**Kick-off: frame for a 7-inch FPV quadcopter**

A joint purchasing office for rural electricity utilities is tendering for a bare frame for a long-range first-person-view quadcopter with 7-inch propellers. Line crews fly it after storms to find damage, often among trees. They fit their own motors, electronics and cameras. Expect 3,000 frames a year.

The frame must:
- carry a 900 g battery and a 150 g action camera at 1.6 kg take-off, with 18 N full thrust from each motor
- take a 100 N knock, up or down, at any motor without staying bent or cracking
- weigh at most 250 g and, bare, fit a case bay of 320 × 300 × 60 mm
- keep the propellers 25 mm apart and, in plan, 8 mm from anything at their own height
- give the flight camera a 90° view in plan, from its tilt axis, free of propellers
- let both cameras tilt up 35°
- let crews replace a broken arm with one hand tool, boards left in place, from at most two kinds of spare arm
- stand 60 °C in a parked vehicle, and not chafe the motor wires.

It must accept:
- motors up to 35 mm across, with four M3 screws on a 16 or 19 mm circle
- a board stack 16 mm high, M3 at 30.5 × 30.5 mm
- a video transmitter 28 mm square and 25 mm high, M2 at 20 × 20 mm
- a flight camera 19 or 20 mm wide, with one M2 screw a side
- an action camera with two fingers 3 mm thick, 3.2 mm apart, ends 15 mm across, and an M5 thumb screw
- an XT60 plug, 15.5 × 8.1 mm, and 15 mm battery straps.

Works cost is to stay under 45 euros a frame, and tooling under 4,000 euros in all. We are a sheet-cutting and small-parts shop. We hold no carbon-fibre laminate and no flexible printing filament.

## Design

**Keeping the propellers out of the picture**

I measure from the centre of the board stack, x to starboard and y to the nose. A 7-inch propeller sweeps a radius of 89 mm. The body needs a half-width of 20 mm at the nose, so with 8 mm of air the front motors must stand at least 117 mm out. I put them at x 118.5, y 63.

The obvious layout is a square of motors about the stack. Whatever the square's size, a 90° view between such discs needs the camera 89 × √2 = 126 mm ahead of the stack. That is a long nose to carry and to hit trees with. Instead I point the front arms mostly sideways, 22° ahead of the cross axis, and sweep the rear arms back 47° to motors at x 121, y -144, which is 207 mm from the front ones where the discs need 203 mm. The camera can then sit at about y 80 and see roughly 100° between the discs. The price is a longer rear arm, 123 mm from motor to clamp against 82 mm in front.

The thrust centre falls at y -40. The battery pad runs from y 25 to -92, and three pairs of strap slots let the crew slide the battery back to balance the cameras.

**What a rear arm has to bear**

The rear arm's lug bolt lies 131 mm from the motor axis, so 18 N gives 2.36 N m there and a 100 N knock gives 13.1 N m. With the arm 14 mm wide, less a 3.2 mm hole, and 5 mm thick, the section modulus is 10.8 × 5² / 6 = 45 mm³. The stresses are 52 and 291 MPa. Phenolic laminate breaks at 100 to 130 MPa, and 6061 alloy yields near 275 MPa, so both lose. 7075-T6 yields at about 500 MPa. At 4 mm thick the knock would give 455 MPa and the arm would have half the stiffness, so I keep 5 mm. The 11 mm shank then gives 3 × 71,000 × 115 / 123³ = 13 N/mm, or 1.4 mm of rise at full thrust.

Tubes would be stiffer for their weight, but each needs a motor seat and a clamp. Eight more pieces don't suit a 45 euro frame. Flat arms also have no handed side: turned over, a starboard arm is the port one. Two shapes make all four arms.

**A body in two overlapping plates**

The arms are clamped between a bottom plate of 2.5 mm and a deck of 3 mm. The deck runs forward and carries the nose; the bottom plate runs back and carries the tail. They overlap only over the arm roots and the waist between them. A full-length deck would leave 20 mm under the top plate at the tail, too little for the 25 mm transmitter. Ending it ahead of the transmitter gives 5 + 3 + 20 = 28 mm.

The body plates are phenolic laminate. In alloy they would weigh twice as much, about 55 g more, and break the mass limit. Carbon at 1.55 g/cm³ would bring the frame to about 185 g, but we hold none.

With one diagonal pair of motors at full thrust, the front and rear arms twist the body by 18 N × 0.12 m = 2.2 N m. The waist between them is 31 mm wide, so I leave the bottom plate whole there and put its lead window behind.

**Changing an arm under the boards**

An arm held by a closed hole on the stack screw would mean taking that screw out, and the boards with it. So the arm's root is a fork. One prong has a hole for a bolt into a standoff; the other has an open slot, 3.4 mm wide, round the stack screw. The crew takes out two bolts from below, eases the stack screw half a turn, which is 0.25 mm, and slides the arm out along its length. Press nuts in the deck hold the lug and stack threads, so no spanner is needed above. Every frame screw is an M3 button head with a 2 mm hexagon.

**Two cameras on one nose**

Two 7075-T6 side plates, 2.5 mm thick and 20 mm apart, hold the flight camera ahead of the deck. Their shoulders are 20.1 mm apart against 20 mm standoffs, so deck and top plate pinch them. Their tabs locate them, and a 20 mm standoff ties them at the chin. The camera's screws pass through silicone dampers and draw its flanks against the plates, whose friction holds the tilt. The rubber therefore cushions the screws, but the camera still touches metal.

The layers up to the top plate add up to 35 mm, which leaves room in the 60 mm bay for the action camera's mount on top. An injection mould with side cores for its cross bore would use up much of the tooling money, so the mount is printed, in PETG, because PLA softens near 60 °C. Its three prongs are stiff, so low lands round the bore grip the fingers and leave the prongs only about 0.1 mm to bend.

**Making and assembling 3,000**

Arms and body plates are routed, with inside corners that suit small cutters. Side plates are laser-cut. Arms and side plates are tumbled and anodised, and the laminate plates have a 0.3 mm chamfer round their outlines, because wires lie over those edges. Standoffs are turned. The dampers need a small compression mould and the EPDM pad a steel-rule die. Screws, press nuts and the M5 nut are bought.

The fitter presses eight nuts into the deck, hangs the bottom plate on the four stack screws, slides in the arms, and spins the standoffs on to their screws. The camera cage drops into the deck, then come the top plate, action mount and pad. Screws get medium threadlocker and 0.4 N m, or 0.2 N m on the printed mount. Motor wires run along the arms under ties, and the battery plug passes a 16 × 8.6 mm window at the tail.

**Check against the brief**

- Payload and thrust: to be tested. The arms are at 52 MPa. In a top plate of 2 mm I estimate 28 MPa at the front tie slit, against about 30 MPa that phenolic endures in repeated load, and a crack there could drop the battery on someone. The top plate is therefore 3 mm thick, which brings the stress to 28 × (2/3)² = 12 MPa for about 6 g more.
- 100 N knock: to be tested. At its lug bolt the rear arm holds, at 291 of 500 MPa. Behind the lug bolt each arm's root, front or rear, splits into two prongs only about 3.5 to 4.5 mm wide, whose stress must be worked out before release; a prong that comes near yield must be widened. The bottom plate is estimated at 51 MPa, about half its strength, and phenolic cracks rather than bends.
- Mass: met by calculation and still to be weighed, at about 230 g. That is 110 g of arms, 66 of plates and pad, 14 of camera cage, 8 of standoffs, 28 of screws and nuts, and 5 of mount, which isn't printed solid.
- Size: met, 287 × 267 × 51 mm.
- Propeller gaps: met by the bare frame, 29 mm between discs and 9.6 mm to the nose. An action camera wider than 43 mm must sit above the blades, which is to be tried with the chosen motors. The front discs do pass over the last 7 mm of the clamp's lugs, which with their nuts stand only 4.5 mm above the motors' seats.
- Flight camera's view: met, about 100° between the propellers. The side plates reach some 15 mm ahead of the tilt axis, and 19 mm at the chin, so the lens must stand well forward between them. The action camera sits further back and sees less between the discs.
- Tilt: the action mount lets the fingers lean back 45°. Both camera bodies are to be tried in place.
- Arm change: still to be tried, but designed for one 2 mm key, boards in place and two kinds of arm. With the largest transmitter's board only 0.5 mm behind the deck, a rear arm's inner prong, 5 mm thick, would have to slide out through its front corner, 4.3 mm deep, and a 25 mm high one can be raised only 3 mm. The transmitter's holes therefore lie 8 mm further back, which leaves 8 × cos 47° - 4.3 = 1.2 mm beside the prong's path. The tail stays wide as far as these holes, and the receiver has 23 mm between the transmitter and the battery plug. The motor's screws must take the same key, and its wires need ties that open by hand. The root bolts are threadlocked into round standoffs, so it is still to be tried whether fingers on the knurl keep these from turning; if not, they must be keyed to the deck.
- 60 °C: to be tested, chiefly the PETG round its pressed-in nut.
- Wires: met for motor wires on outer edges. The plates' window edges are not chamfered, so leads through them need a sleeve.
- Interfaces: met by nominal size, but a 20 mm flight camera has no play between the side plates, so the nose standoff must be lengthened by the tolerances of both, and a 19 mm one needs a 0.5 mm washer a side. The stack has 18.5 mm above its nuts. The transmitter has 28 mm of height, and 7.8 mm between its board and the deck's edge. The rear battery strap crosses above it, where the largest one leaves 3 mm. The strap slots are at least 18 mm long at mid-width.
- Cost and tooling: not costed. The frame has yet to be priced against 45 euros at 3,000 a year, and all tooling, with the damper mould and pad die, against 4,000 euros. Flat two-way arms, phenolic plates, shared standoffs and the printed mount serve them.

design.py (build123d, millimetres) builds the pieces and their assembly, and ends with product, the parts list, where each made piece names the folder of its shop programs. Its other words: bodies: what moves as one, the first standing still; joins: how the copies of a body hold; joints: a tree, each at 0 in the pose drawn; order: each copy with the way it comes from, and how far; show: about six seconds of the product at work; carries: the load of its use; yearly: how many are made in a year; spec: the ratings, loads, sizes and flows of such a product.

FILE: design.py
"""7-inch dead-cat FPV quadcopter frame, as sold: without motors, boards or battery.

The nose points to +y, +x is starboard, and the origin lies under the middle of the board stack.
"""
import math

from build123d import *


# ---- Materials
SHEET_ALLOY = "aluminium 7075-T6"
LAMINATE = "phenolic laminate"
ALLOY = "aluminium 6061-T6"
MOUNT_PLASTIC = "PETG"
PAD_RUBBER = "rubber EPDM"  # self-adhesive sheet, die-cut
DAMPER_RUBBER = "silicone"  # 70 Shore A

# ---- Fasteners: ISO 7380 button heads, KFS2-M3 broaching nuts for laminates, an ISO 4035 thin nut
M3, M3_PITCH, M3_CORE, M3_CLEAR, M2_CLEAR = 3, 0.5, 2.5, 3.2, 2.2
HEAD_D, HEAD_H, HEAD_RIM, HEAD_TOP_D, TIP_CHAMFER = 5.7, 1.65, 0.25, 2.6, 0.35
KEY_AF, KEY_DEPTH = 2, 1.1
LUG_BOLT, STACK_SCREW = 12, 30
PLATE_SCREW, MOUNT_SCREW, ROOT_BOLT = 8, 10, 16  # lengths
PRESS_NUT_D, PRESS_NUT_H = 5.6, 1.5
NUT_SEAT_D, PRESS_SHANK_H = 4.25, 1.5  # each seat lies 4.4 or more from the plate's edge
PRESS_SHANK_D = 4.3  # its teeth, 4.7 across, broach the seat and are drawn plain
M5, M5_CLEAR = 5, 5.3
NUT_AF, NUT_H, NUT_CHAMFER = 8, 2.5, 0.5

# ---- Layers, from the floor up; the frame stands on its screw heads
BOTTOM_T, ARM_T, DECK_T, BAY_H, TOP_T, PAD_T, SIDE_T = 2.5, 5, 3, 20, 3, 2, 2.5  # the pad stands above the screw heads in it
BOTTOM_Z = HEAD_H
ARM_Z = BOTTOM_Z + BOTTOM_T
DECK_Z = ARM_Z + ARM_T
BAY_Z = DECK_Z + DECK_T
TOP_Z = BAY_Z + BAY_H
ROOF_Z = TOP_Z + TOP_T
TAIL_BAY_H = TOP_Z - ARM_Z
SHEET_TOLERANCE = 0.2  # on a sheet's thickness; a frame's four arms come from one sheet, so that they clamp evenly
EDGE = 0.3  # chamfer round the outline of every laminate plate, and lead-in of its bolt holes, on both faces
RELIEF_R = 0.9  # in a slot's corners, which seat the square edges of a tab

# ---- Plan of the starboard side; a third figure in a corner is its radius
STACK = 30.5  # flight controller standard: 30.5 x 30.5, M3
FRONT_STACK, REAR_STACK = (STACK / 2, STACK / 2), (STACK / 2, -STACK / 2)
NOSE_POST, FRONT_POST, REAR_POST, TAIL_POST = (16.5, 66.5), (10, 32), (10, -38), (12, -118)
FRONT_MOTOR, FRONT_SWEEP, FRONT_FREE = (118.5, 63), 22, 82  # motor axis, angle from +x, length from that axis to the lug
REAR_MOTOR, REAR_SWEEP, REAR_FREE = (121, -144), -47, 123
SHANK_W, LUG_W, LUG_TIP_W, LUG_BEVEL, LUG_BOLT_BACK = 11, 14, 6.5, 3.5, 8
WAIST_X, WAIST_Y, THROAT_X = 15.5, 9.3, 13.5
FRONT_HIP_X, REAR_HIP_X, REAR_HIP_Y = 23.5, 20, -13.7  # the plates swell round the stack screws
NOSE_X, NOSE_Y = 20, 70
ROOT_FRONT_Y, ROOT_REAR_Y = 37.5, -42.5  # ends of the clamped roots
ROOT_SLOT_W, ROOT_SLOT_L = 3.4, 3.3  # an open slot lets each root slide past its stack screw
# Each root is a fork: one prong runs to the stack screw, the other to the root bolt
FRONT_FORK = [(10.5, 18.7, 1.5), (21.5, 20, 3), (31, 24, 2), (29, 29.5, 2), (19, 25.5, 5), (11, 26.5, 5), (6.5, 29.5, 3), (6.5, ROOT_FRONT_Y, 2)]
REAR_FORK = [(6, ROOT_REAR_Y, 3), (6, -34, 3), (14.5, -34, 5), (24.5, -44, 2), (28.5, -40.5, 2), (16, -27.5, 5), (15.5, -20.5, 2), (10, -17, 1.5)]
ROOT_TOE_X, ROOT_CROOK_X = 11, 16.5

# ---- Motor pad: outward from the motor's axis, and toward the guard's side
PAD_CORNERS = [(-13.5, SHANK_W / 2, 3), (-7.3, 11.2, 3), (14.8, 13, 6), (28.5, 2.8, 3), (24, -3.6, 5),
               (13.2, -2.3, 1.5), (11.7, -8.5, 4), (6.5, -12, 4), (-7.7, -11.5, 3), (-13.5, -SHANK_W / 2, 5)]
GUARD_EYE = [(15.3, 0.8, 1.3), (25.5, -0.4, 1.3), (16, 8, 1.3)]
MOTOR_BORE, MOTOR_CIRCLES = 6, (16, 19)  # motor base standard: four M3 on a circle of 16 or 19

# ---- Deck plate and bottom plate
NOSE_CORNERS = [(NOSE_X, NOSE_Y, 3), (NOSE_X, 51.5, 10), (THROAT_X, 42, 6)]
DECK_WINDOW = (13, 34, 3, 37)  # width, length, corner radius, y
LEAD_WINDOW = [(0, -12, 2), (3.6, -17, 2), (3.6, -25, 2), (0, -30, 2)]
DECK_HOLES = [(5, 3.5), (6.5, -6)]
BELLY_WINDOW = [(4, -16, 3), (4, -29, 3)]  # in the bottom plate, under the lead window and behind the waist, which takes the frame's twist
TAIL_CORNERS = [(THROAT_X, -54, 3), (17, -72, 2), (11.3, -78, 3), (11.3, -89, 3),
                (16.5, -95, 3), (16.5, -123, 4.5), (9, -123, 3), (0, -114.5, 10)]
TAIL_HOLES = [(6.3, -71), (6.3, -97)]  # for cable ties round the receiver and the antenna lead
VTX, VTX_Y = 20, -65  # video transmitter standard: 20 x 20, M2, for a board of up to 28 square, clear of the rear arms' way out

# ---- Top plate and battery pad
TOP_X, EAR_Y, NECK_Y = 14, 62.5, 56.5
BROW_X, BROW_SETBACK = 13, 1.5
SWELL_X, SWELL_L, SWELL_RUN = 15.3, 12, 3.5
TAIL_FORK = [(TOP_X, -97, 10), (16.5, -107, 10), (16.5, -123.5, 4.4), (10, -123.5, 3), (3, -114, 3)]
STRAP_SLOTS = [(20.5, 0), (-6.5, -27.5), (-64.5, -88)]  # from y to y, along their inner edges
STRAP_X, STRAP_W, STRAP_R, STRAP_SLANT = 4.6, 4.4, 1.2, (1.5, 3)
TIE_SLITS = [(-46, -1), (-54, 1)]  # y of the ends, bow of the middle
TIE_L, TIE_W = 8.6, 2.3
PLUG_WINDOW = (16, 8.6, 0.8, -106.5)  # for an XT60 plug's body, 15.5 x 8.1: width, length, corner radius, y
PLUG_HOLE_X = 10.6
MOUNT_WINDOW = (14, 24, 3, 47)  # under the action mount
PAD_FRONT, PAD_REAR, PAD_R, PAD_HOLE_D = 25, -92.5, 2, 6
RIB_PITCH, RIB_H, RIB_ANGLE = 1.4, 0.18, -42

# ---- Camera cage, in y and z
CAGE_W = BAY_H  # between the side plates: micro FPV camera standard, 20 wide (19 with a washer a side), M2 side screws
CHIN = (97.5, 3.8)
SIDE_REAR_Y, HOOK_H = 52, 3.5
SIDE_RELIEF_R = 0.5  # beside the tabs and in the hook
PINCH = 0.05  # each shoulder stands proud of the standoffs, so that deck and top plate clamp the cage
LOW_SHOULDER, HIGH_SHOULDER = BAY_Z - PINCH, TOP_Z + PINCH
SIDE_NOSE = [(88.5, HIGH_SHOULDER, 2), (99.3, 23.6, 18), (96.2, 10.7, 2), (104.8, 0.1, 3.5), (74, 1, 3)]
TAB_Y, TAB_L, TAB_R, TAB_PLAY, TAB_SHORT = 62, 7, 0.8, 0.3, 0.3  # tabs into deck plate and top plate
TAB_SOCKET = 1.2  # the upper tabs pass the top plate, and locate the action mount by sockets this deep
BROW_SLOT = [(74.8, 27.8), (85.7, 27.8), (89.6, 21.3)]
JAW_SLOT = [(91, 6.2), (78.3, 6.2), (75.4, 10.4)]
SIDE_SLOT_W = 2.9
SIDE_WINDOW = [(68.5, 23, 1), (59.5, 18, 1), (59.5, 28, 1)]
DAMPER_AT, DAMPER_ANGLE = (81.6, 17.6), -53
DAMPER_L, DAMPER_W, DAMPER_R = 10.6, 7, 1.5  # the damper's window in the side plate
DAMPER_SUNK = 0.8  # its plug ends this far under the plate's inner face
DAMPER_SQUEEZE, DAMPER_LEAD = 0.15, 0.3  # a side, in the window; the plug's lead-in
FLANGE_RIM, FLANGE_T = 1, 0.5
# The camera's screws draw the flanges against the side plates, and these against the camera's flanks, whose friction keeps the tilt.
CAMERA_HOLE_D, CAMERA_HOLE_PITCH = 2, 4.4  # the camera tilts on one screw a side, in either hole

# ---- Action camera mount, for GoPro fingers (3 thick, 3.2 apart, ends 15 across) and their M5 thumb screw; heights from the top plate
MOUNT_T, MOUNT_X, MOUNT_EDGE = 2.5, 13.5, 0.4
MOUNT_TAIL = [(MOUNT_X, 26.5, 4), (7, 26.5, 3), (4, 29, 3)]  # the base is notched between its rear screws
SCREW_SEAT_D, SCREW_SEAT_DEPTH = 6, 0.5
PRONGS_W, MIDDLE_PRONG, PRONG_GAP = 17, 2.9, 3.3
LAND_D, LAND_H = 9.6, 0.1  # clamping lands round the bore, on both faces of each gap, so that the stiff prongs hardly bend
PIVOT_Y, PIVOT_H, FINGER_ROOM = 62, 10.3, 7.8
FINGER_TILT = 45  # the back of each gap leans this far, so that the camera tilts up for forward flight
PRONG_H, PRONG_HEEL_Y = 16, 46  # each prong's back slopes toward its heel, inside the buttress
PRONG_CROWN = [(67.4, 12.7, 2), (63.8, PRONG_H, 1.5), (58.5, PRONG_H, 1.5)]  # shoulder and flat top, in y and height
BUTTRESS_TOP, BUTTRESS_END = (53.5, 11), (33.5, 5.7)  # its back falls from behind the prongs to its end
BUTTRESS_CORNER_Y, BUTTRESS_END_W, BUTTRESS_BEVEL = 40.5, 7, 2.3
KNOB_SEAT_D, KNOB_SEAT_DEPTH, KNOB_SEAT_SLOPE = 10.6, 0.8, 40
NUT_DEPTH, NUT_GRIP = 2.2, 0.25  # the nut's pocket in the starboard prong, and how tight it is across the flats

# ---- Standoffs: a waist between two knurled collars
COLLAR_D, COLLAR_L, STANDOFF_WAIST_D, STANDOFF_TAPER, STANDOFF_CHAMFER = 6, 3.8, 4.7, 0.9, 0.3
TAP_DEPTH, TAP_MOUTH_D = 8, 3.4


# ---- Plan geometry
def along(origin, angle, u, v=0):
    """The point u along a direction and v to its left."""
    c, s = math.cos(math.radians(angle)), math.sin(math.radians(angle))
    return origin[0] + u * c - v * s, origin[1] + u * s + v * c


def on_arm(motor, sweep, points):
    """Points or corners of the plan, measured from a motor's axis along its arm."""
    return [(*along((0, 0), -sweep, x - motor[0], y - motor[1]), *radius) for x, y, *radius in points]


def edge_at_x(motor, sweep, v, x):
    """Where the line v to the left of an arm's axis crosses x."""
    x0, y0 = along(motor, sweep, 0, v)
    return x, y0 + (x - x0) * math.tan(math.radians(sweep))


def edge_at_y(motor, sweep, v, y):
    """Where the line v to the left of an arm's axis crosses y."""
    x0, y0 = along(motor, sweep, 0, v)
    return x0 + (y - y0) / math.tan(math.radians(sweep)), y


def pairs(*points):
    """Starboard points, each with its twin to port."""
    return [(side * x, y) for x, y in points for side in (1, -1)]


def both_sides(half):
    """A symmetric outline from its starboard corners."""
    return half + [(-x, y, r) for x, y, r in reversed(half) if x]


def rounded(corners):
    """The face within corners (x, y, radius)."""
    with BuildSketch(mode=Mode.PRIVATE) as outline:
        with BuildLine():
            FilletPolyline(*[(x, y) for x, y, _ in corners], radius=[r for *_, r in corners], close=True)
        make_face()
    return outline.sketch


def bent_slot(points, width):
    """A round-ended slot along a broken line."""
    with BuildSketch(mode=Mode.PRIVATE) as slot:
        for a, b in zip(points, points[1:]):
            SlotCenterPoint(((a[0] + b[0]) / 2, (a[1] + b[1]) / 2), b, width)
    return slot.sketch


def lug(motor, sweep, free):
    """Corners of a plate's lug, from its front edge round to its rear edge."""
    return [(*along(motor, sweep, -free - back, v), 2) for back, v in
            ((LUG_BEVEL, LUG_W / 2), (0, LUG_TIP_W / 2), (0, -LUG_TIP_W / 2), (LUG_BEVEL, -LUG_W / 2))]


def limb(free, guard):
    """Corners of an arm outside the clamp, from its front edge round to its rear edge; guard 1 leans forward, -1 back."""
    shoulder = [(-free - LUG_BEVEL, LUG_W / 2, 2), (-free - LUG_BEVEL + (LUG_W - SHANK_W) / 2, SHANK_W / 2, 2)]
    corners = shoulder + PAD_CORNERS + [(u, -v, r) for u, v, r in reversed(shoulder)]
    return [(u, guard * v, r) for u, v, r in corners][::guard]


def root_slot(stack, sweep):
    """Corners of the slot round a stack screw, from its rear flank to its front flank."""
    half = ROOT_SLOT_W / 2
    flank = [(half, half, M3 / 2), (-ROOT_SLOT_L, half, 2 * EDGE)]
    return [(*along(stack, sweep, u, v), r) for u, v, r in [(u, -v, r) for u, v, r in reversed(flank)] + flank]


FRONT_LUG_BOLT = along(FRONT_MOTOR, FRONT_SWEEP, -FRONT_FREE - LUG_BOLT_BACK)
REAR_LUG_BOLT = along(REAR_MOTOR, REAR_SWEEP, -REAR_FREE - LUG_BOLT_BACK)
NUT_SEATS = pairs(FRONT_LUG_BOLT, REAR_LUG_BOLT, FRONT_STACK, REAR_STACK)
FRONT_ROOT = [(ROOT_TOE_X, ROOT_FRONT_Y, 3), (*edge_at_x(FRONT_MOTOR, FRONT_SWEEP, LUG_W / 2, ROOT_CROOK_X), 4)]
FRONT_HIP = (*edge_at_x(FRONT_MOTOR, FRONT_SWEEP, -LUG_W / 2, FRONT_HIP_X), 4)
REAR_HIP = [(REAR_HIP_X, REAR_HIP_Y, 2), (*edge_at_x(REAR_MOTOR, REAR_SWEEP, LUG_W / 2, REAR_HIP_X), 3)]
REAR_ROOT = (*edge_at_y(REAR_MOTOR, REAR_SWEEP, -LUG_W / 2, ROOT_REAR_Y), 3)
CLAMP = [*lug(FRONT_MOTOR, FRONT_SWEEP, FRONT_FREE), FRONT_HIP, (WAIST_X, WAIST_Y, 3), (WAIST_X, -WAIST_Y, 2),
         *REAR_HIP, *lug(REAR_MOTOR, REAR_SWEEP, REAR_FREE)]
EAR = [(NOSE_X, NOSE_Y, 3), (NOSE_X, EAR_Y, 3)]
SWELL = [(x, REAR_POST[1] + dy, 5) for x, dy in
         ((TOP_X, SWELL_L / 2 + SWELL_RUN), (SWELL_X, SWELL_L / 2), (SWELL_X, -SWELL_L / 2), (TOP_X, -SWELL_L / 2 - SWELL_RUN))]
PAD_OUTLINE = both_sides([(x - EDGE, y, r) for x, y, r in [(TOP_X, PAD_FRONT, PAD_R), *SWELL, (TOP_X, PAD_REAR, PAD_R)]])
STRAP_OUTLINES = [[(side * (STRAP_X + dx), y, STRAP_R) for dx, y in
                   ((-STRAP_W / 2, front), (STRAP_W / 2, front - STRAP_SLANT[0]), (STRAP_W / 2, rear + STRAP_SLANT[1]), (-STRAP_W / 2, rear))]
                  for front, rear in STRAP_SLOTS for side in (1, -1)]
TIE_LINES = [[(-TIE_L / 2, y), (0, y + bow), (TIE_L / 2, y)] for y, bow in TIE_SLITS]


def tab_slots(relieved=True):
    """Seats for the side plates' tabs, with room outboard for a thick sheet. The reliefs leave their ends whole to take a knock."""
    width, length = SIDE_T + SHEET_TOLERANCE + TAB_PLAY, TAB_L + TAB_PLAY
    with BuildSketch(mode=Mode.PRIVATE) as slots:
        with Locations(*pairs(((CAGE_W + SIDE_T + SHEET_TOLERANCE) / 2, TAB_Y))):
            Rectangle(width, length)
            if relieved:
                with GridLocations(width, length - 2 * RELIEF_R, 2, 2):
                    Circle(RELIEF_R)
    return slots.sketch


def strap_slots():
    """Strap slots and cable tie slits, through top plate and pad alike."""
    with BuildSketch(mode=Mode.PRIVATE) as slots:
        for corners in STRAP_OUTLINES:
            add(rounded(corners))
        for line in TIE_LINES:
            add(bent_slot(line, TIE_W))
    return slots.sketch


def rims(piece):
    """The outer edges of a flat piece's two faces."""
    faces = piece.faces().sort_by(Axis.Z)
    return faces[0].outer_wire().edges() + faces[-1].outer_wire().edges()


def bolt_holes(points, thickness):
    """M3 clearance holes with a lead-in at both mouths."""
    bore, mouth = M3_CLEAR / 2, M3_CLEAR / 2 + EDGE
    with BuildPart(mode=Mode.PRIVATE) as hole:
        with BuildSketch(Plane.XZ):
            Polygon((0, 0), (mouth, 0), (bore, EDGE), (bore, thickness - EDGE), (mouth, thickness), (0, thickness), align=None)
        revolve(axis=Axis.Z)
    return [Pos(*point) * hole.part for point in points]


def damper_seat(grown=0):
    """The outline of the damper's window in the side plate, grown all round."""
    with BuildSketch(mode=Mode.PRIVATE) as seat:
        RectangleRounded(DAMPER_L + 2 * grown, DAMPER_W + 2 * grown, DAMPER_R + grown)
    return seat.sketch


# ---- Flat pieces: an arm lies along x with its motor's axis at the origin, a plate as in the frame's plan
def arm(outline, bolts, guard):
    """Flat and alike on both faces: turned over, a starboard arm is the port one. Tumbling breaks its edges."""
    inner, outer = (d / 2 for d in MOTOR_CIRCLES)
    with BuildPart() as piece:
        with BuildSketch():
            add(rounded(outline))
        extrude(amount=ARM_T)
        with BuildSketch():
            Circle(MOTOR_BORE / 2)
            with PolarLocations((inner + outer) / 2, 4, start_angle=45):
                SlotCenterToCenter(outer - inner, M3_CLEAR)
            add(rounded([(u, guard * v, r) for u, v, r in GUARD_EYE]))
        extrude(amount=ARM_T, mode=Mode.SUBTRACT)
        with Locations(*bolts):
            Hole(M3_CLEAR / 2)
    return piece.part


def make_front_arm():
    heel = [(WAIST_X, WAIST_Y, 1.2)] + root_slot(FRONT_STACK, FRONT_SWEEP) + FRONT_FORK
    root, bolts = (on_arm(FRONT_MOTOR, FRONT_SWEEP, points) for points in ([FRONT_HIP] + heel + FRONT_ROOT, [FRONT_LUG_BOLT, FRONT_POST]))
    return arm(limb(FRONT_FREE, 1) + root, bolts, 1)


def make_rear_arm():
    heel = REAR_FORK + root_slot(REAR_STACK, REAR_SWEEP) + [(WAIST_X, -WAIST_Y, 0.8)]
    root, bolts = (on_arm(REAR_MOTOR, REAR_SWEEP, points) for points in ([REAR_ROOT] + heel + REAR_HIP, [REAR_LUG_BOLT, REAR_POST]))
    return arm(limb(REAR_FREE, -1) + root, bolts, -1)


def make_bottom_plate():
    throat = (*edge_at_x(REAR_MOTOR, REAR_SWEEP, -LUG_W / 2, THROAT_X), 2)
    with BuildPart() as plate:
        with BuildSketch():
            add(rounded(both_sides(FRONT_ROOT + CLAMP + [throat] + TAIL_CORNERS)))
        extrude(amount=BOTTOM_T)
        chamfer(rims(plate), EDGE)
        with BuildSketch():
            add(rounded(both_sides(BELLY_WINDOW)))
        extrude(amount=BOTTOM_T, mode=Mode.SUBTRACT)
        add(bolt_holes(NUT_SEATS + pairs(FRONT_POST, REAR_POST, TAIL_POST, *TAIL_HOLES), BOTTOM_T), mode=Mode.SUBTRACT)
        with Locations((0, VTX_Y)):
            with GridLocations(VTX, VTX, 2, 2):
                Hole(M2_CLEAR / 2)
    return plate.part


def make_deck_plate():
    throat = (*edge_at_x(FRONT_MOTOR, FRONT_SWEEP, LUG_W / 2, THROAT_X), 4)
    width, length, radius, y = DECK_WINDOW
    with BuildPart() as plate:
        with BuildSketch():
            add(rounded(both_sides(NOSE_CORNERS + [throat] + CLAMP + [REAR_ROOT])))
        extrude(amount=DECK_T)
        chamfer(rims(plate), EDGE)
        with BuildSketch():
            with Locations((0, y)):
                RectangleRounded(width, length, radius)
            add(rounded(both_sides(LEAD_WINDOW)))
            add(tab_slots())
        extrude(amount=DECK_T, mode=Mode.SUBTRACT)
        with Locations(*NUT_SEATS):
            Hole(NUT_SEAT_D / 2)
        add(bolt_holes(pairs(NOSE_POST, FRONT_POST, REAR_POST, *DECK_HOLES), DECK_T), mode=Mode.SUBTRACT)
    return plate.part


def make_top_plate():
    brow = [(BROW_X, NOSE_Y - BROW_SETBACK, 2), (BROW_X + BROW_SETBACK, NOSE_Y, 1.5)]
    with BuildPart() as plate:
        with BuildSketch():
            add(rounded(both_sides(brow + EAR + [(TOP_X, NECK_Y, 3)] + SWELL + TAIL_FORK)))
        extrude(amount=TOP_T)
        chamfer(rims(plate), EDGE)
        with BuildSketch():
            add(strap_slots())
            add(tab_slots())
            for width, length, radius, y in (MOUNT_WINDOW, PLUG_WINDOW):
                with Locations((0, y)):
                    RectangleRounded(width, length, radius)
        extrude(amount=TOP_T, mode=Mode.SUBTRACT)
        add(bolt_holes(pairs(NOSE_POST, FRONT_POST, REAR_POST, TAIL_POST), TOP_T), mode=Mode.SUBTRACT)
        with Locations(*pairs((PLUG_HOLE_X, PLUG_WINDOW[-1]))):
            Hole(M2_CLEAR / 2)
    return plate.part


def make_side_plate():
    """Drawn flat: its x and y are the frame's y and z. It hooks over the deck plate's nose. Tumbling breaks its edges."""
    hook = NOSE_Y + TAB_PLAY
    low, high = DECK_Z + TAB_SHORT, ROOF_Z + TAB_SOCKET - TAB_SHORT
    with BuildPart() as plate:
        with BuildSketch():
            add(rounded([(SIDE_REAR_Y, LOW_SHOULDER, 1), (SIDE_REAR_Y, HIGH_SHOULDER, 1), *SIDE_NOSE,
                         (hook, BAY_Z - HOOK_H, 2), (hook, LOW_SHOULDER, 0)]))
            with Locations((TAB_Y, (low + high) / 2)):
                RectangleRounded(TAB_L, high - low, TAB_R)
            with Locations((TAB_Y, (BAY_Z + TOP_Z) / 2)):
                with GridLocations(TAB_L + 2 * SIDE_RELIEF_R, HIGH_SHOULDER - LOW_SHOULDER, 2, 2):
                    Circle(SIDE_RELIEF_R, mode=Mode.SUBTRACT)
            with Locations((hook, LOW_SHOULDER)):
                Circle(SIDE_RELIEF_R, mode=Mode.SUBTRACT)
        extrude(amount=SIDE_T)
        with BuildSketch():
            add(bent_slot(BROW_SLOT, SIDE_SLOT_W))
            add(bent_slot(JAW_SLOT, SIDE_SLOT_W))
            add(rounded(SIDE_WINDOW))
            with Locations(DAMPER_AT):
                add(damper_seat(), rotation=DAMPER_ANGLE)
        extrude(amount=SIDE_T, mode=Mode.SUBTRACT)
        with Locations(CHIN):
            Hole(M3_CLEAR / 2)
    return plate.part


# ---- Rubber and printed pieces
def make_camera_damper():
    """A thin flange stands on z = 0, outside the side plate; the plug points down into the plate's window."""
    with BuildPart() as damper:
        with BuildSketch():
            add(damper_seat(FLANGE_RIM))
        extrude(amount=FLANGE_T)
        fillet(damper.edges().group_by(Axis.Z)[-1], FLANGE_T / 2)
        with BuildSketch():
            add(damper_seat(DAMPER_SQUEEZE))
        extrude(amount=DAMPER_SUNK - SIDE_T)
        chamfer(damper.edges().group_by(Axis.Z)[0], DAMPER_LEAD)
        with GridLocations(CAMERA_HOLE_PITCH, 0, 2, 1):
            Hole(CAMERA_HOLE_D / 2)
    return damper.part


def make_battery_pad():
    """Self-adhesive underneath, with fine slanting ribs on top."""
    length, middle = PAD_FRONT - PAD_REAR, (0, (PAD_FRONT + PAD_REAR) / 2)
    ribs = round(length / RIB_PITCH)
    crests = [(k * RIB_PITCH / 2, PAD_T - RIB_H * (k % 2)) for k in range(-ribs, ribs + 1)]
    across = Plane(origin=middle, x_dir=along((0, 0), RIB_ANGLE + 90, 1), z_dir=along((0, 0), RIB_ANGLE, 1))
    with BuildPart() as pad:
        with BuildSketch(across):
            Polygon((crests[0][0], 0), (crests[-1][0], 0), *reversed(crests), align=None)
        extrude(amount=length / 2, both=True)
        with BuildSketch():
            add(rounded(PAD_OUTLINE))
            add(strap_slots(), mode=Mode.SUBTRACT)
            with Locations(*pairs(REAR_POST)):
                Circle(PAD_HOLE_D / 2, mode=Mode.SUBTRACT)
        extrude(amount=2 * PAD_T, both=True, mode=Mode.INTERSECT)
    return pad.part


def make_action_mount():
    """Printed on its base. Three flat-topped prongs run back into a bevelled buttress."""
    pivot, half = (PIVOT_Y, PIVOT_H), PRONGS_W / 2
    toe, outer_prong = NOSE_Y - MOUNT_EDGE, half - MIDDLE_PRONG / 2 - PRONG_GAP
    fall = math.degrees(math.atan2(BUTTRESS_TOP[1] - BUTTRESS_END[1], BUTTRESS_TOP[0] - BUTTRESS_END[0]))
    profile = [(toe, 0, 0), (toe, MOUNT_T, 0), *PRONG_CROWN, (PRONG_HEEL_Y, MOUNT_T, 0), (PRONG_HEEL_Y, 0, 0)]
    with BuildPart() as mount:
        # buttress, with room for the camera's two fingers to lean back
        with BuildSketch():
            add(rounded(both_sides([(half, PIVOT_Y, 0), (half, BUTTRESS_CORNER_Y, 0), (BUTTRESS_END_W / 2, BUTTRESS_END[0], 0)])))
        extrude(amount=PRONG_H)
        split(bisect_by=Plane((0, *BUTTRESS_END)).rotated((fall, 0, 0)), keep=Keep.BOTTOM)
        chamfer(mount.faces().sort_by(Axis.Z)[-1].edges().filter_by(lambda e: e.center().Y < PIVOT_Y - 1), BUTTRESS_BEVEL)
        with BuildSketch(*[Plane.YZ.offset(side * (MIDDLE_PRONG + PRONG_GAP) / 2) for side in (1, -1)]):
            with Locations(pivot):
                Circle(FINGER_ROOM)
                Rectangle(2 * FINGER_ROOM, PRONG_H, rotation=FINGER_TILT, align=(Align.CENTER, Align.MIN))
        extrude(amount=PRONG_GAP / 2, both=True, mode=Mode.SUBTRACT)
        # three prongs
        for x, thickness in ((-half, outer_prong), (-MIDDLE_PRONG / 2, MIDDLE_PRONG), (half - outer_prong, outer_prong)):
            with BuildPart() as prong:
                with BuildSketch(Plane.YZ.offset(x)):
                    add(rounded(profile))
                extrude(amount=thickness, dir=(1, 0, 0))
                flanks = prong.faces().sort_by(Axis.X)
                chamfer((flanks[0].edges() + flanks[-1].edges()).filter_by(lambda e: e.center().Z > MOUNT_T), MOUNT_EDGE)
        # lands that grip the camera's fingers
        with BuildSketch(*[Plane.YZ.offset(side * x) for side in (1, -1)
                           for x in ((MIDDLE_PRONG + LAND_H) / 2, half - outer_prong - LAND_H / 2)]):
            with Locations(pivot):
                Circle(LAND_D / 2)
        extrude(amount=LAND_H / 2, both=True)
        # base
        with BuildPart() as base:
            with BuildSketch():
                add(rounded(both_sides(EAR + [(MOUNT_X, NECK_Y, 3)] + MOUNT_TAIL)))
            extrude(amount=MOUNT_T)
            chamfer(base.edges().group_by(Axis.Z)[-1], MOUNT_EDGE)
        with Locations(Plane.XY.offset(MOUNT_T)):
            with Locations(*pairs(NOSE_POST, FRONT_POST)):
                CounterBoreHole(M3_CLEAR / 2, SCREW_SEAT_D / 2, SCREW_SEAT_DEPTH)
        with BuildSketch():
            add(tab_slots(relieved=False))
        extrude(amount=TAB_SOCKET, mode=Mode.SUBTRACT)
        # thumb screw: its bore, its seat to port, whose wall slopes so that it prints, and the nut's pocket to starboard
        with BuildSketch(Plane.YZ):
            with Locations(pivot):
                Circle(M5_CLEAR / 2)
        extrude(amount=half, both=True, mode=Mode.SUBTRACT)
        with BuildSketch(Plane.YZ.offset(-half)):
            with Locations(pivot):
                Circle(KNOB_SEAT_D / 2)
        extrude(amount=KNOB_SEAT_DEPTH, taper=KNOB_SEAT_SLOPE, mode=Mode.SUBTRACT)
        with BuildSketch(Plane.YZ.offset(half)):
            with Locations(pivot):
                RegularPolygon((NUT_AF - NUT_GRIP) / 2, 6, major_radius=False)
        extrude(amount=-NUT_DEPTH, mode=Mode.SUBTRACT)
    return mount.part


# ---- Turned pieces
def standoff(length):
    """Tapped M3 from both ends of a through hole; the lathe knurls the collars."""
    collar, waist = COLLAR_D / 2, STANDOFF_WAIST_D / 2
    foot = [(M3_CORE / 2, TAP_DEPTH), (M3 / 2, TAP_DEPTH), (M3 / 2, (TAP_MOUTH_D - M3) / 2), (TAP_MOUTH_D / 2, 0),
            (collar - STANDOFF_CHAMFER, 0), (collar, STANDOFF_CHAMFER), (collar, COLLAR_L), (waist, COLLAR_L + STANDOFF_TAPER)]
    with BuildPart() as post:
        with BuildSketch(Plane.XZ):
            Polygon(*foot, *[(r, length - z) for r, z in reversed(foot)], align=None)
        revolve(axis=Axis.Z)
    return post.part


def make_short_standoff():
    return standoff(BAY_H)


def make_tail_standoff():
    return standoff(TAIL_BAY_H)


def make_nose_standoff():
    return standoff(CAGE_W)


# ---- Bought pieces
def button_screw(length):
    with BuildPart() as screw:
        with BuildSketch(Plane.XZ):
            with BuildLine():
                Polyline((HEAD_TOP_D / 2, HEAD_H), (0, HEAD_H), (0, -length), (M3 / 2 - TIP_CHAMFER, -length),
                         (M3 / 2, TIP_CHAMFER - length), (M3 / 2, 0), (HEAD_D / 2, 0), (HEAD_D / 2, HEAD_RIM))
                RadiusArc((HEAD_D / 2, HEAD_RIM), (HEAD_TOP_D / 2, HEAD_H), -M3)
            make_face()
        revolve(axis=Axis.Z)
        with BuildSketch(Plane.XY.offset(HEAD_H)):
            RegularPolygon(KEY_AF / 2, 6, major_radius=False)
        extrude(amount=-KEY_DEPTH, mode=Mode.SUBTRACT)
    return screw.part


def make_press_nut():
    """The flange stands on z = 0, and the shank points down into its seat."""
    with BuildPart() as nut:
        with BuildSketch():
            Circle(PRESS_NUT_D / 2)
        extrude(amount=PRESS_NUT_H)
        with BuildSketch():
            Circle(PRESS_SHANK_D / 2)
        extrude(amount=-PRESS_SHANK_H)
        chamfer(nut.edges().group_by(Axis.Z)[0], EDGE)
        Hole(M3 / 2)
    return nut.part


def make_mount_nut():
    """It stands on z = 0."""
    flats, corners = NUT_AF / 2, NUT_AF / 2 / math.cos(math.radians(30))
    with BuildPart() as nut:
        with BuildSketch(Plane.XZ):
            Polygon((M5 / 2, 0), (flats, 0), (corners, NUT_CHAMFER), (corners, NUT_H - NUT_CHAMFER), (flats, NUT_H), (M5 / 2, NUT_H), align=None)
        revolve(axis=Axis.Z)
        with BuildSketch():
            RegularPolygon(flats, 6, major_radius=False)
        extrude(amount=NUT_H, mode=Mode.INTERSECT)
    return nut.part


# ---- Places
def upright(x):
    """For a piece drawn in the frame's y and z, with its underside at x."""
    return Location(Plane.YZ.offset(x))


def from_above(z, *points):
    return [Pos(x, y, z) for x, y in pairs(*points)]


def from_below(z, *points):
    return [place * Rot(180, 0, 0) for place in from_above(z, *points)]


def arm_places(motor, sweep):
    """To starboard, and turned over to port."""
    x, y = motor
    return [Pos(x, y, ARM_Z) * Rot(0, 0, sweep), Pos(-x, y, DECK_Z) * Rot(0, 0, 180 - sweep) * Rot(180, 0, 0)]


CAGE_X = CAGE_W / 2 + SIDE_T
CHEEKS = [(upright(CAGE_X), Rot(0, 0, 0)), (upright(-CAGE_X), Rot(180, 0, 0))]

if __name__ == "__main__":
    front_arm, rear_arm = make_front_arm(), make_rear_arm()
    side_plate, short_standoff, tail_standoff = make_side_plate(), make_short_standoff(), make_tail_standoff()
    damper, press_nut = make_camera_damper(), make_press_nut()
    plate_screw, mount_screw = button_screw(PLATE_SCREW), button_screw(MOUNT_SCREW)
    lug_bolt, root_bolt, stack_screw = button_screw(LUG_BOLT), button_screw(ROOT_BOLT), button_screw(STACK_SCREW)
    assembly = Compound(children=[
        Pos(0, 0, DECK_Z) * make_deck_plate(),  # Deck plate-1
        *[Pos(x, y, BAY_Z) * press_nut for x, y in NUT_SEATS],  # Press nut
        *[place * front_arm for place in arm_places(FRONT_MOTOR, FRONT_SWEEP)],  # Front arm
        *[place * rear_arm for place in arm_places(REAR_MOTOR, REAR_SWEEP)],  # Rear arm
        Pos(0, 0, BOTTOM_Z) * make_bottom_plate(),  # Bottom plate-1
        *[place * stack_screw for place in from_below(BOTTOM_Z, FRONT_STACK, REAR_STACK)],  # Stack screw
        *[place * lug_bolt for place in from_below(BOTTOM_Z, FRONT_LUG_BOLT, REAR_LUG_BOLT)],  # Lug bolt
        *[place * root_bolt for place in from_below(BOTTOM_Z, FRONT_POST, REAR_POST)],  # Root bolt
        *[place * short_standoff for place in from_above(BAY_Z, FRONT_POST, REAR_POST, NOSE_POST)],  # Short standoff
        *[place * tail_standoff for place in from_above(ARM_Z, TAIL_POST)],  # Tail standoff
        *[place * plate_screw for place in from_below(DECK_Z, NOSE_POST) + from_below(BOTTOM_Z, TAIL_POST)],  # Plate screw
        *[upright(x) * side_plate for x in (CAGE_W / 2, -CAGE_X)],  # Side plate
        *[face * Pos(*DAMPER_AT) * Rot(0, 0, DAMPER_ANGLE) * way * damper for face, way in CHEEKS],  # Camera damper
        upright(-CAGE_W / 2) * Pos(*CHIN) * make_nose_standoff(),  # Nose standoff-1
        *[face * Pos(*CHIN) * way * plate_screw for face, way in CHEEKS],  # Plate screw
        Pos(0, 0, TOP_Z) * make_top_plate(),  # Top plate-1
        *[place * plate_screw for place in from_above(ROOF_Z, REAR_POST, TAIL_POST)],  # Plate screw
        Pos(0, 0, ROOF_Z) * make_action_mount(),  # Action mount-1
        upright(PRONGS_W / 2 - NUT_DEPTH) * Pos(PIVOT_Y, ROOF_Z + PIVOT_H) * make_mount_nut(),  # Mount nut-1
        *[place * mount_screw for place in from_above(ROOF_Z + MOUNT_T - SCREW_SEAT_DEPTH, NOSE_POST, FRONT_POST)],  # Mount screw
        Pos(0, 0, ROOF_Z) * make_battery_pad(),  # Battery pad-1
    ])

# ---- Product
UP, DOWN, STARBOARD, PORT = [0, 0, 1], [0, 0, -1], [1, 0, 0], [-1, 0, 0]
CARBON, INNER_CARBON, CAGE_BLACK, BRIGHT = "#b0a0a7", "#80747a plastic", "#3c3a3e anodised", "stainless steel"
THRUST, TAKE_OFF, BATTERY, ACTION_CAMERA = 18, 16, 9, 1.5  # newtons: one motor at full throttle, the whole craft, the two payloads
LOAD_FACTOR = 4 * THRUST / TAKE_OFF  # the payloads weigh this much more at full throttle
ARM_PULL = 60  # an arm's root is then clear of the lugs
STACK_EASE = 180  # degrees that a stack screw is backed off to free an arm


def copies(name, first, last):
    return [f"{name}-{n}" for n in range(first, last + 1)]


def made(name, material, finish, like=None):
    return {name: {"folder": (like or name).lower().replace(" ", "_"), "material": material, "finish": finish}}


def bought_screw(name, length):
    return {name: {"bought": f"ISO7380 M3x{length}", "finish": BRIGHT}}


def arm_change(name, copy, n, lug_at, post_at, stack_at, outward):
    """Bodies and joints of one arm, its two bolts and its stack screw."""
    bodies, joints, undone = {name: [copy]}, [], {}
    for bolt, at, length in (("Lug bolt", lug_at, LUG_BOLT), ("Root bolt", post_at, ROOT_BOLT), ("Stack screw", stack_at, STACK_SCREW)):
        joint, out = f"{name} {bolt.lower()}", 360 * length / M3_PITCH
        bodies[joint], undone[joint] = [f"{bolt}-{n}"], STACK_EASE if bolt == "Stack screw" else out
        joints.append({"name": joint, "type": "screw", "on": "frame", "moves": joint, "at": [*at, BOTTOM_Z], "axis": DOWN,
                       "pitch": M3_PITCH, "range": [0, out], "comes_out": True, "lifted": True})
    joints.append({"name": f"{name} change", "type": "slide", "on": "frame", "moves": name, "at": [*lug_at, ARM_Z + ARM_T / 2],
                   "axis": [*outward, 0], "range": [0, ARM_PULL], "after": undone, "comes_out": True, "lifted": True})
    return bodies, joints


def standoff_steps(screw, standoff):
    """The screw goes through its plates first, and guides the standoff that is spun on to it."""
    return [{"put": [screw], "from": DOWN, "travel": 20}, {"put": [standoff], "from": UP, "travel": 30}]


def arm_steps(copy, n, outward):
    """The arm slides in between the plates until its slot ends on the stack screw; its two bolts then fix it."""
    return [{"put": [copy], "from": [*outward, 0], "travel": ARM_PULL}, {"put": [f"Lug bolt-{n}"], "from": DOWN, "travel": 20},
            *standoff_steps(f"Root bolt-{n}", f"Short standoff-{n}")]


def stroke(values, share):
    return {"move": {joint: share * value for joint, value in values.items()}, "seconds": 1.5}


# The frame has no driven axis and no electrics: rotors, cameras, boards and leads come with the buyer's build.
# In flight the arms are clamped fast. To change one, its two bolts are unscrewed from below and the
# stack screw is eased; the arm then slides out along its length, and the board stack stays in place.
LUGS, POSTS, STACKS = pairs(FRONT_LUG_BOLT, REAR_LUG_BOLT), pairs(FRONT_POST, REAR_POST), pairs(FRONT_STACK, REAR_STACK)
OUTWARD = pairs(along((0, 0), FRONT_SWEEP, 1), along((0, 0), REAR_SWEEP, 1))
ARMS = {"front starboard arm": "Front arm-1", "front port arm": "Front arm-2",
        "rear starboard arm": "Rear arm-1", "rear port arm": "Rear arm-2"}
CHANGES = [arm_change(name, copy, k + 1, LUGS[k], POSTS[k], STACKS[k], OUTWARD[k]) for k, (name, copy) in enumerate(ARMS.items())]
BODIES = {"frame": ["Deck plate-1"], **{name: members for bodies, _ in CHANGES for name, members in bodies.items()}}
JOINTS = [joint for _, joints in CHANGES for joint in joints]
PULLED = {joint["name"]: ARM_PULL for joint in JOINTS if joint["type"] == "slide"}
UNDONE = {screw: turn for joint in JOINTS for screw, turn in joint.get("after", {}).items()}

product = {
    "name": "7-inch FPV quadcopter frame",
    "yearly": 3000,
    "pieces": {
        **made("Front arm", SHEET_ALLOY, f"{CARBON} anodised"),
        **made("Rear arm", SHEET_ALLOY, f"{CARBON} anodised"),
        **made("Bottom plate", LAMINATE, INNER_CARBON),
        **made("Deck plate", LAMINATE, INNER_CARBON),
        **made("Top plate", LAMINATE, f"{CARBON} plastic"),
        **made("Side plate", SHEET_ALLOY, CAGE_BLACK),
        **made("Camera damper", DAMPER_RUBBER, "black rubber"),
        **made("Battery pad", PAD_RUBBER, "#b09ca4 rubber"),
        **made("Action mount", MOUNT_PLASTIC, "#84787f plastic"),
        **made("Short standoff", ALLOY, "black anodised"),
        **made("Tail standoff", ALLOY, "black anodised"),
        **made("Nose standoff", ALLOY, "aluminium", like="Short standoff"),
        **bought_screw("Plate screw", PLATE_SCREW),
        **bought_screw("Mount screw", MOUNT_SCREW),
        **bought_screw("Lug bolt", LUG_BOLT),
        **bought_screw("Root bolt", ROOT_BOLT),
        **bought_screw("Stack screw", STACK_SCREW),
        "Press nut": {"bought": "knurled broaching press nut KFS2-M3", "material": "stainless steel 303", "finish": BRIGHT,
                      "threads": [{"male": False, "d": M3, "pitch": M3_PITCH, "from": [0, 0, PRESS_NUT_H], "to": [0, 0, -PRESS_SHANK_H]}]},
        "Mount nut": {"bought": f"ISO4035 M{M5}", "finish": BRIGHT},
    },
    "bodies": BODIES,
    "joints": JOINTS,
    "show": [stroke(UNDONE, 1), stroke(PULLED, 1), stroke(PULLED, 0), stroke(UNDONE, 0)],
    # Every screw is locked with medium threadlocker, which a hex key undoes, so it stands as no glue
    # They are tightened to 0.4 N m, the four on the printed mount to 0.2.
    "joins": [
        *[[nut, "Deck plate-1", "press"] for nut in copies("Press nut", 1, 8)],
        *[[f"Camera damper-{n}", f"Side plate-{n}", "press"] for n in (1, 2)],
        ["Mount nut-1", "Action mount-1", "press"],  # pressed in hot, like an insert, so that the pocket's wall flows and doesn't split
        ["Battery pad-1", "Top plate-1", "glue"],  # by its adhesive backing
    ],
    "order": [
        {"put": ["Deck plate-1"]},
        {"put": copies("Press nut", 1, 8), "from": UP, "travel": 10},
        # The stack screws join the two plates with a gap for the arms, and are tightened once all four are in.
        {"put": ["Bottom plate-1"], "from": DOWN, "travel": 20},
        {"put": copies("Stack screw", 1, 4), "from": DOWN, "travel": 35},
        *[step for k, copy in enumerate(ARMS.values()) for step in arm_steps(copy, k + 1, OUTWARD[k])],
        *[step for n, standoff in enumerate(copies("Short standoff", 5, 6) + copies("Tail standoff", 1, 2), 1)
          for step in standoff_steps(f"Plate screw-{n}", standoff)],
        {"group": "camera cage", "steps": [
            {"put": ["Nose standoff-1"]},
            {"put": ["Side plate-1"], "from": STARBOARD, "travel": 15},
            {"put": ["Plate screw-5", "Camera damper-1"], "from": STARBOARD, "travel": 15},
            {"put": ["Side plate-2"], "from": PORT, "travel": 15},
            {"put": ["Plate screw-6", "Camera damper-2"], "from": PORT, "travel": 15}]},
        {"put": ["@camera cage"], "from": UP, "travel": 40},
        {"put": ["Top plate-1"], "from": UP, "travel": 20},
        {"put": copies("Plate screw", 7, 10), "from": UP, "travel": 15},
        {"group": "mount", "steps": [
            {"put": ["Action mount-1"]},
            {"put": ["Mount nut-1"], "from": STARBOARD, "travel": 15}]},
        {"put": ["@mount"], "from": UP, "travel": 20},
        {"put": copies("Mount screw", 1, 4), "from": UP, "travel": 30},
        {"put": ["Battery pad-1"], "from": UP, "travel": 20},
    ],
    "carries": [{"on": ["Battery pad-1"], "newtons": LOAD_FACTOR * BATTERY}, {"on": ["Action mount-1"], "newtons": LOAD_FACTOR * ACTION_CAMERA}],
    "spec": {
        "size": [287, 267, 51],
        "grams": 230,
        "mates": [["Deck plate-1", f"holes {STACK}"], ["Bottom plate-1", f"holes {VTX}"]],
        "loads": [{"on": copy, "newtons": THRUST, "way": UP, "at": [*motor, DECK_Z]}
                  for copy, motor in zip(ARMS.values(), pairs(FRONT_MOTOR, REAR_MOTOR))],
    },
}
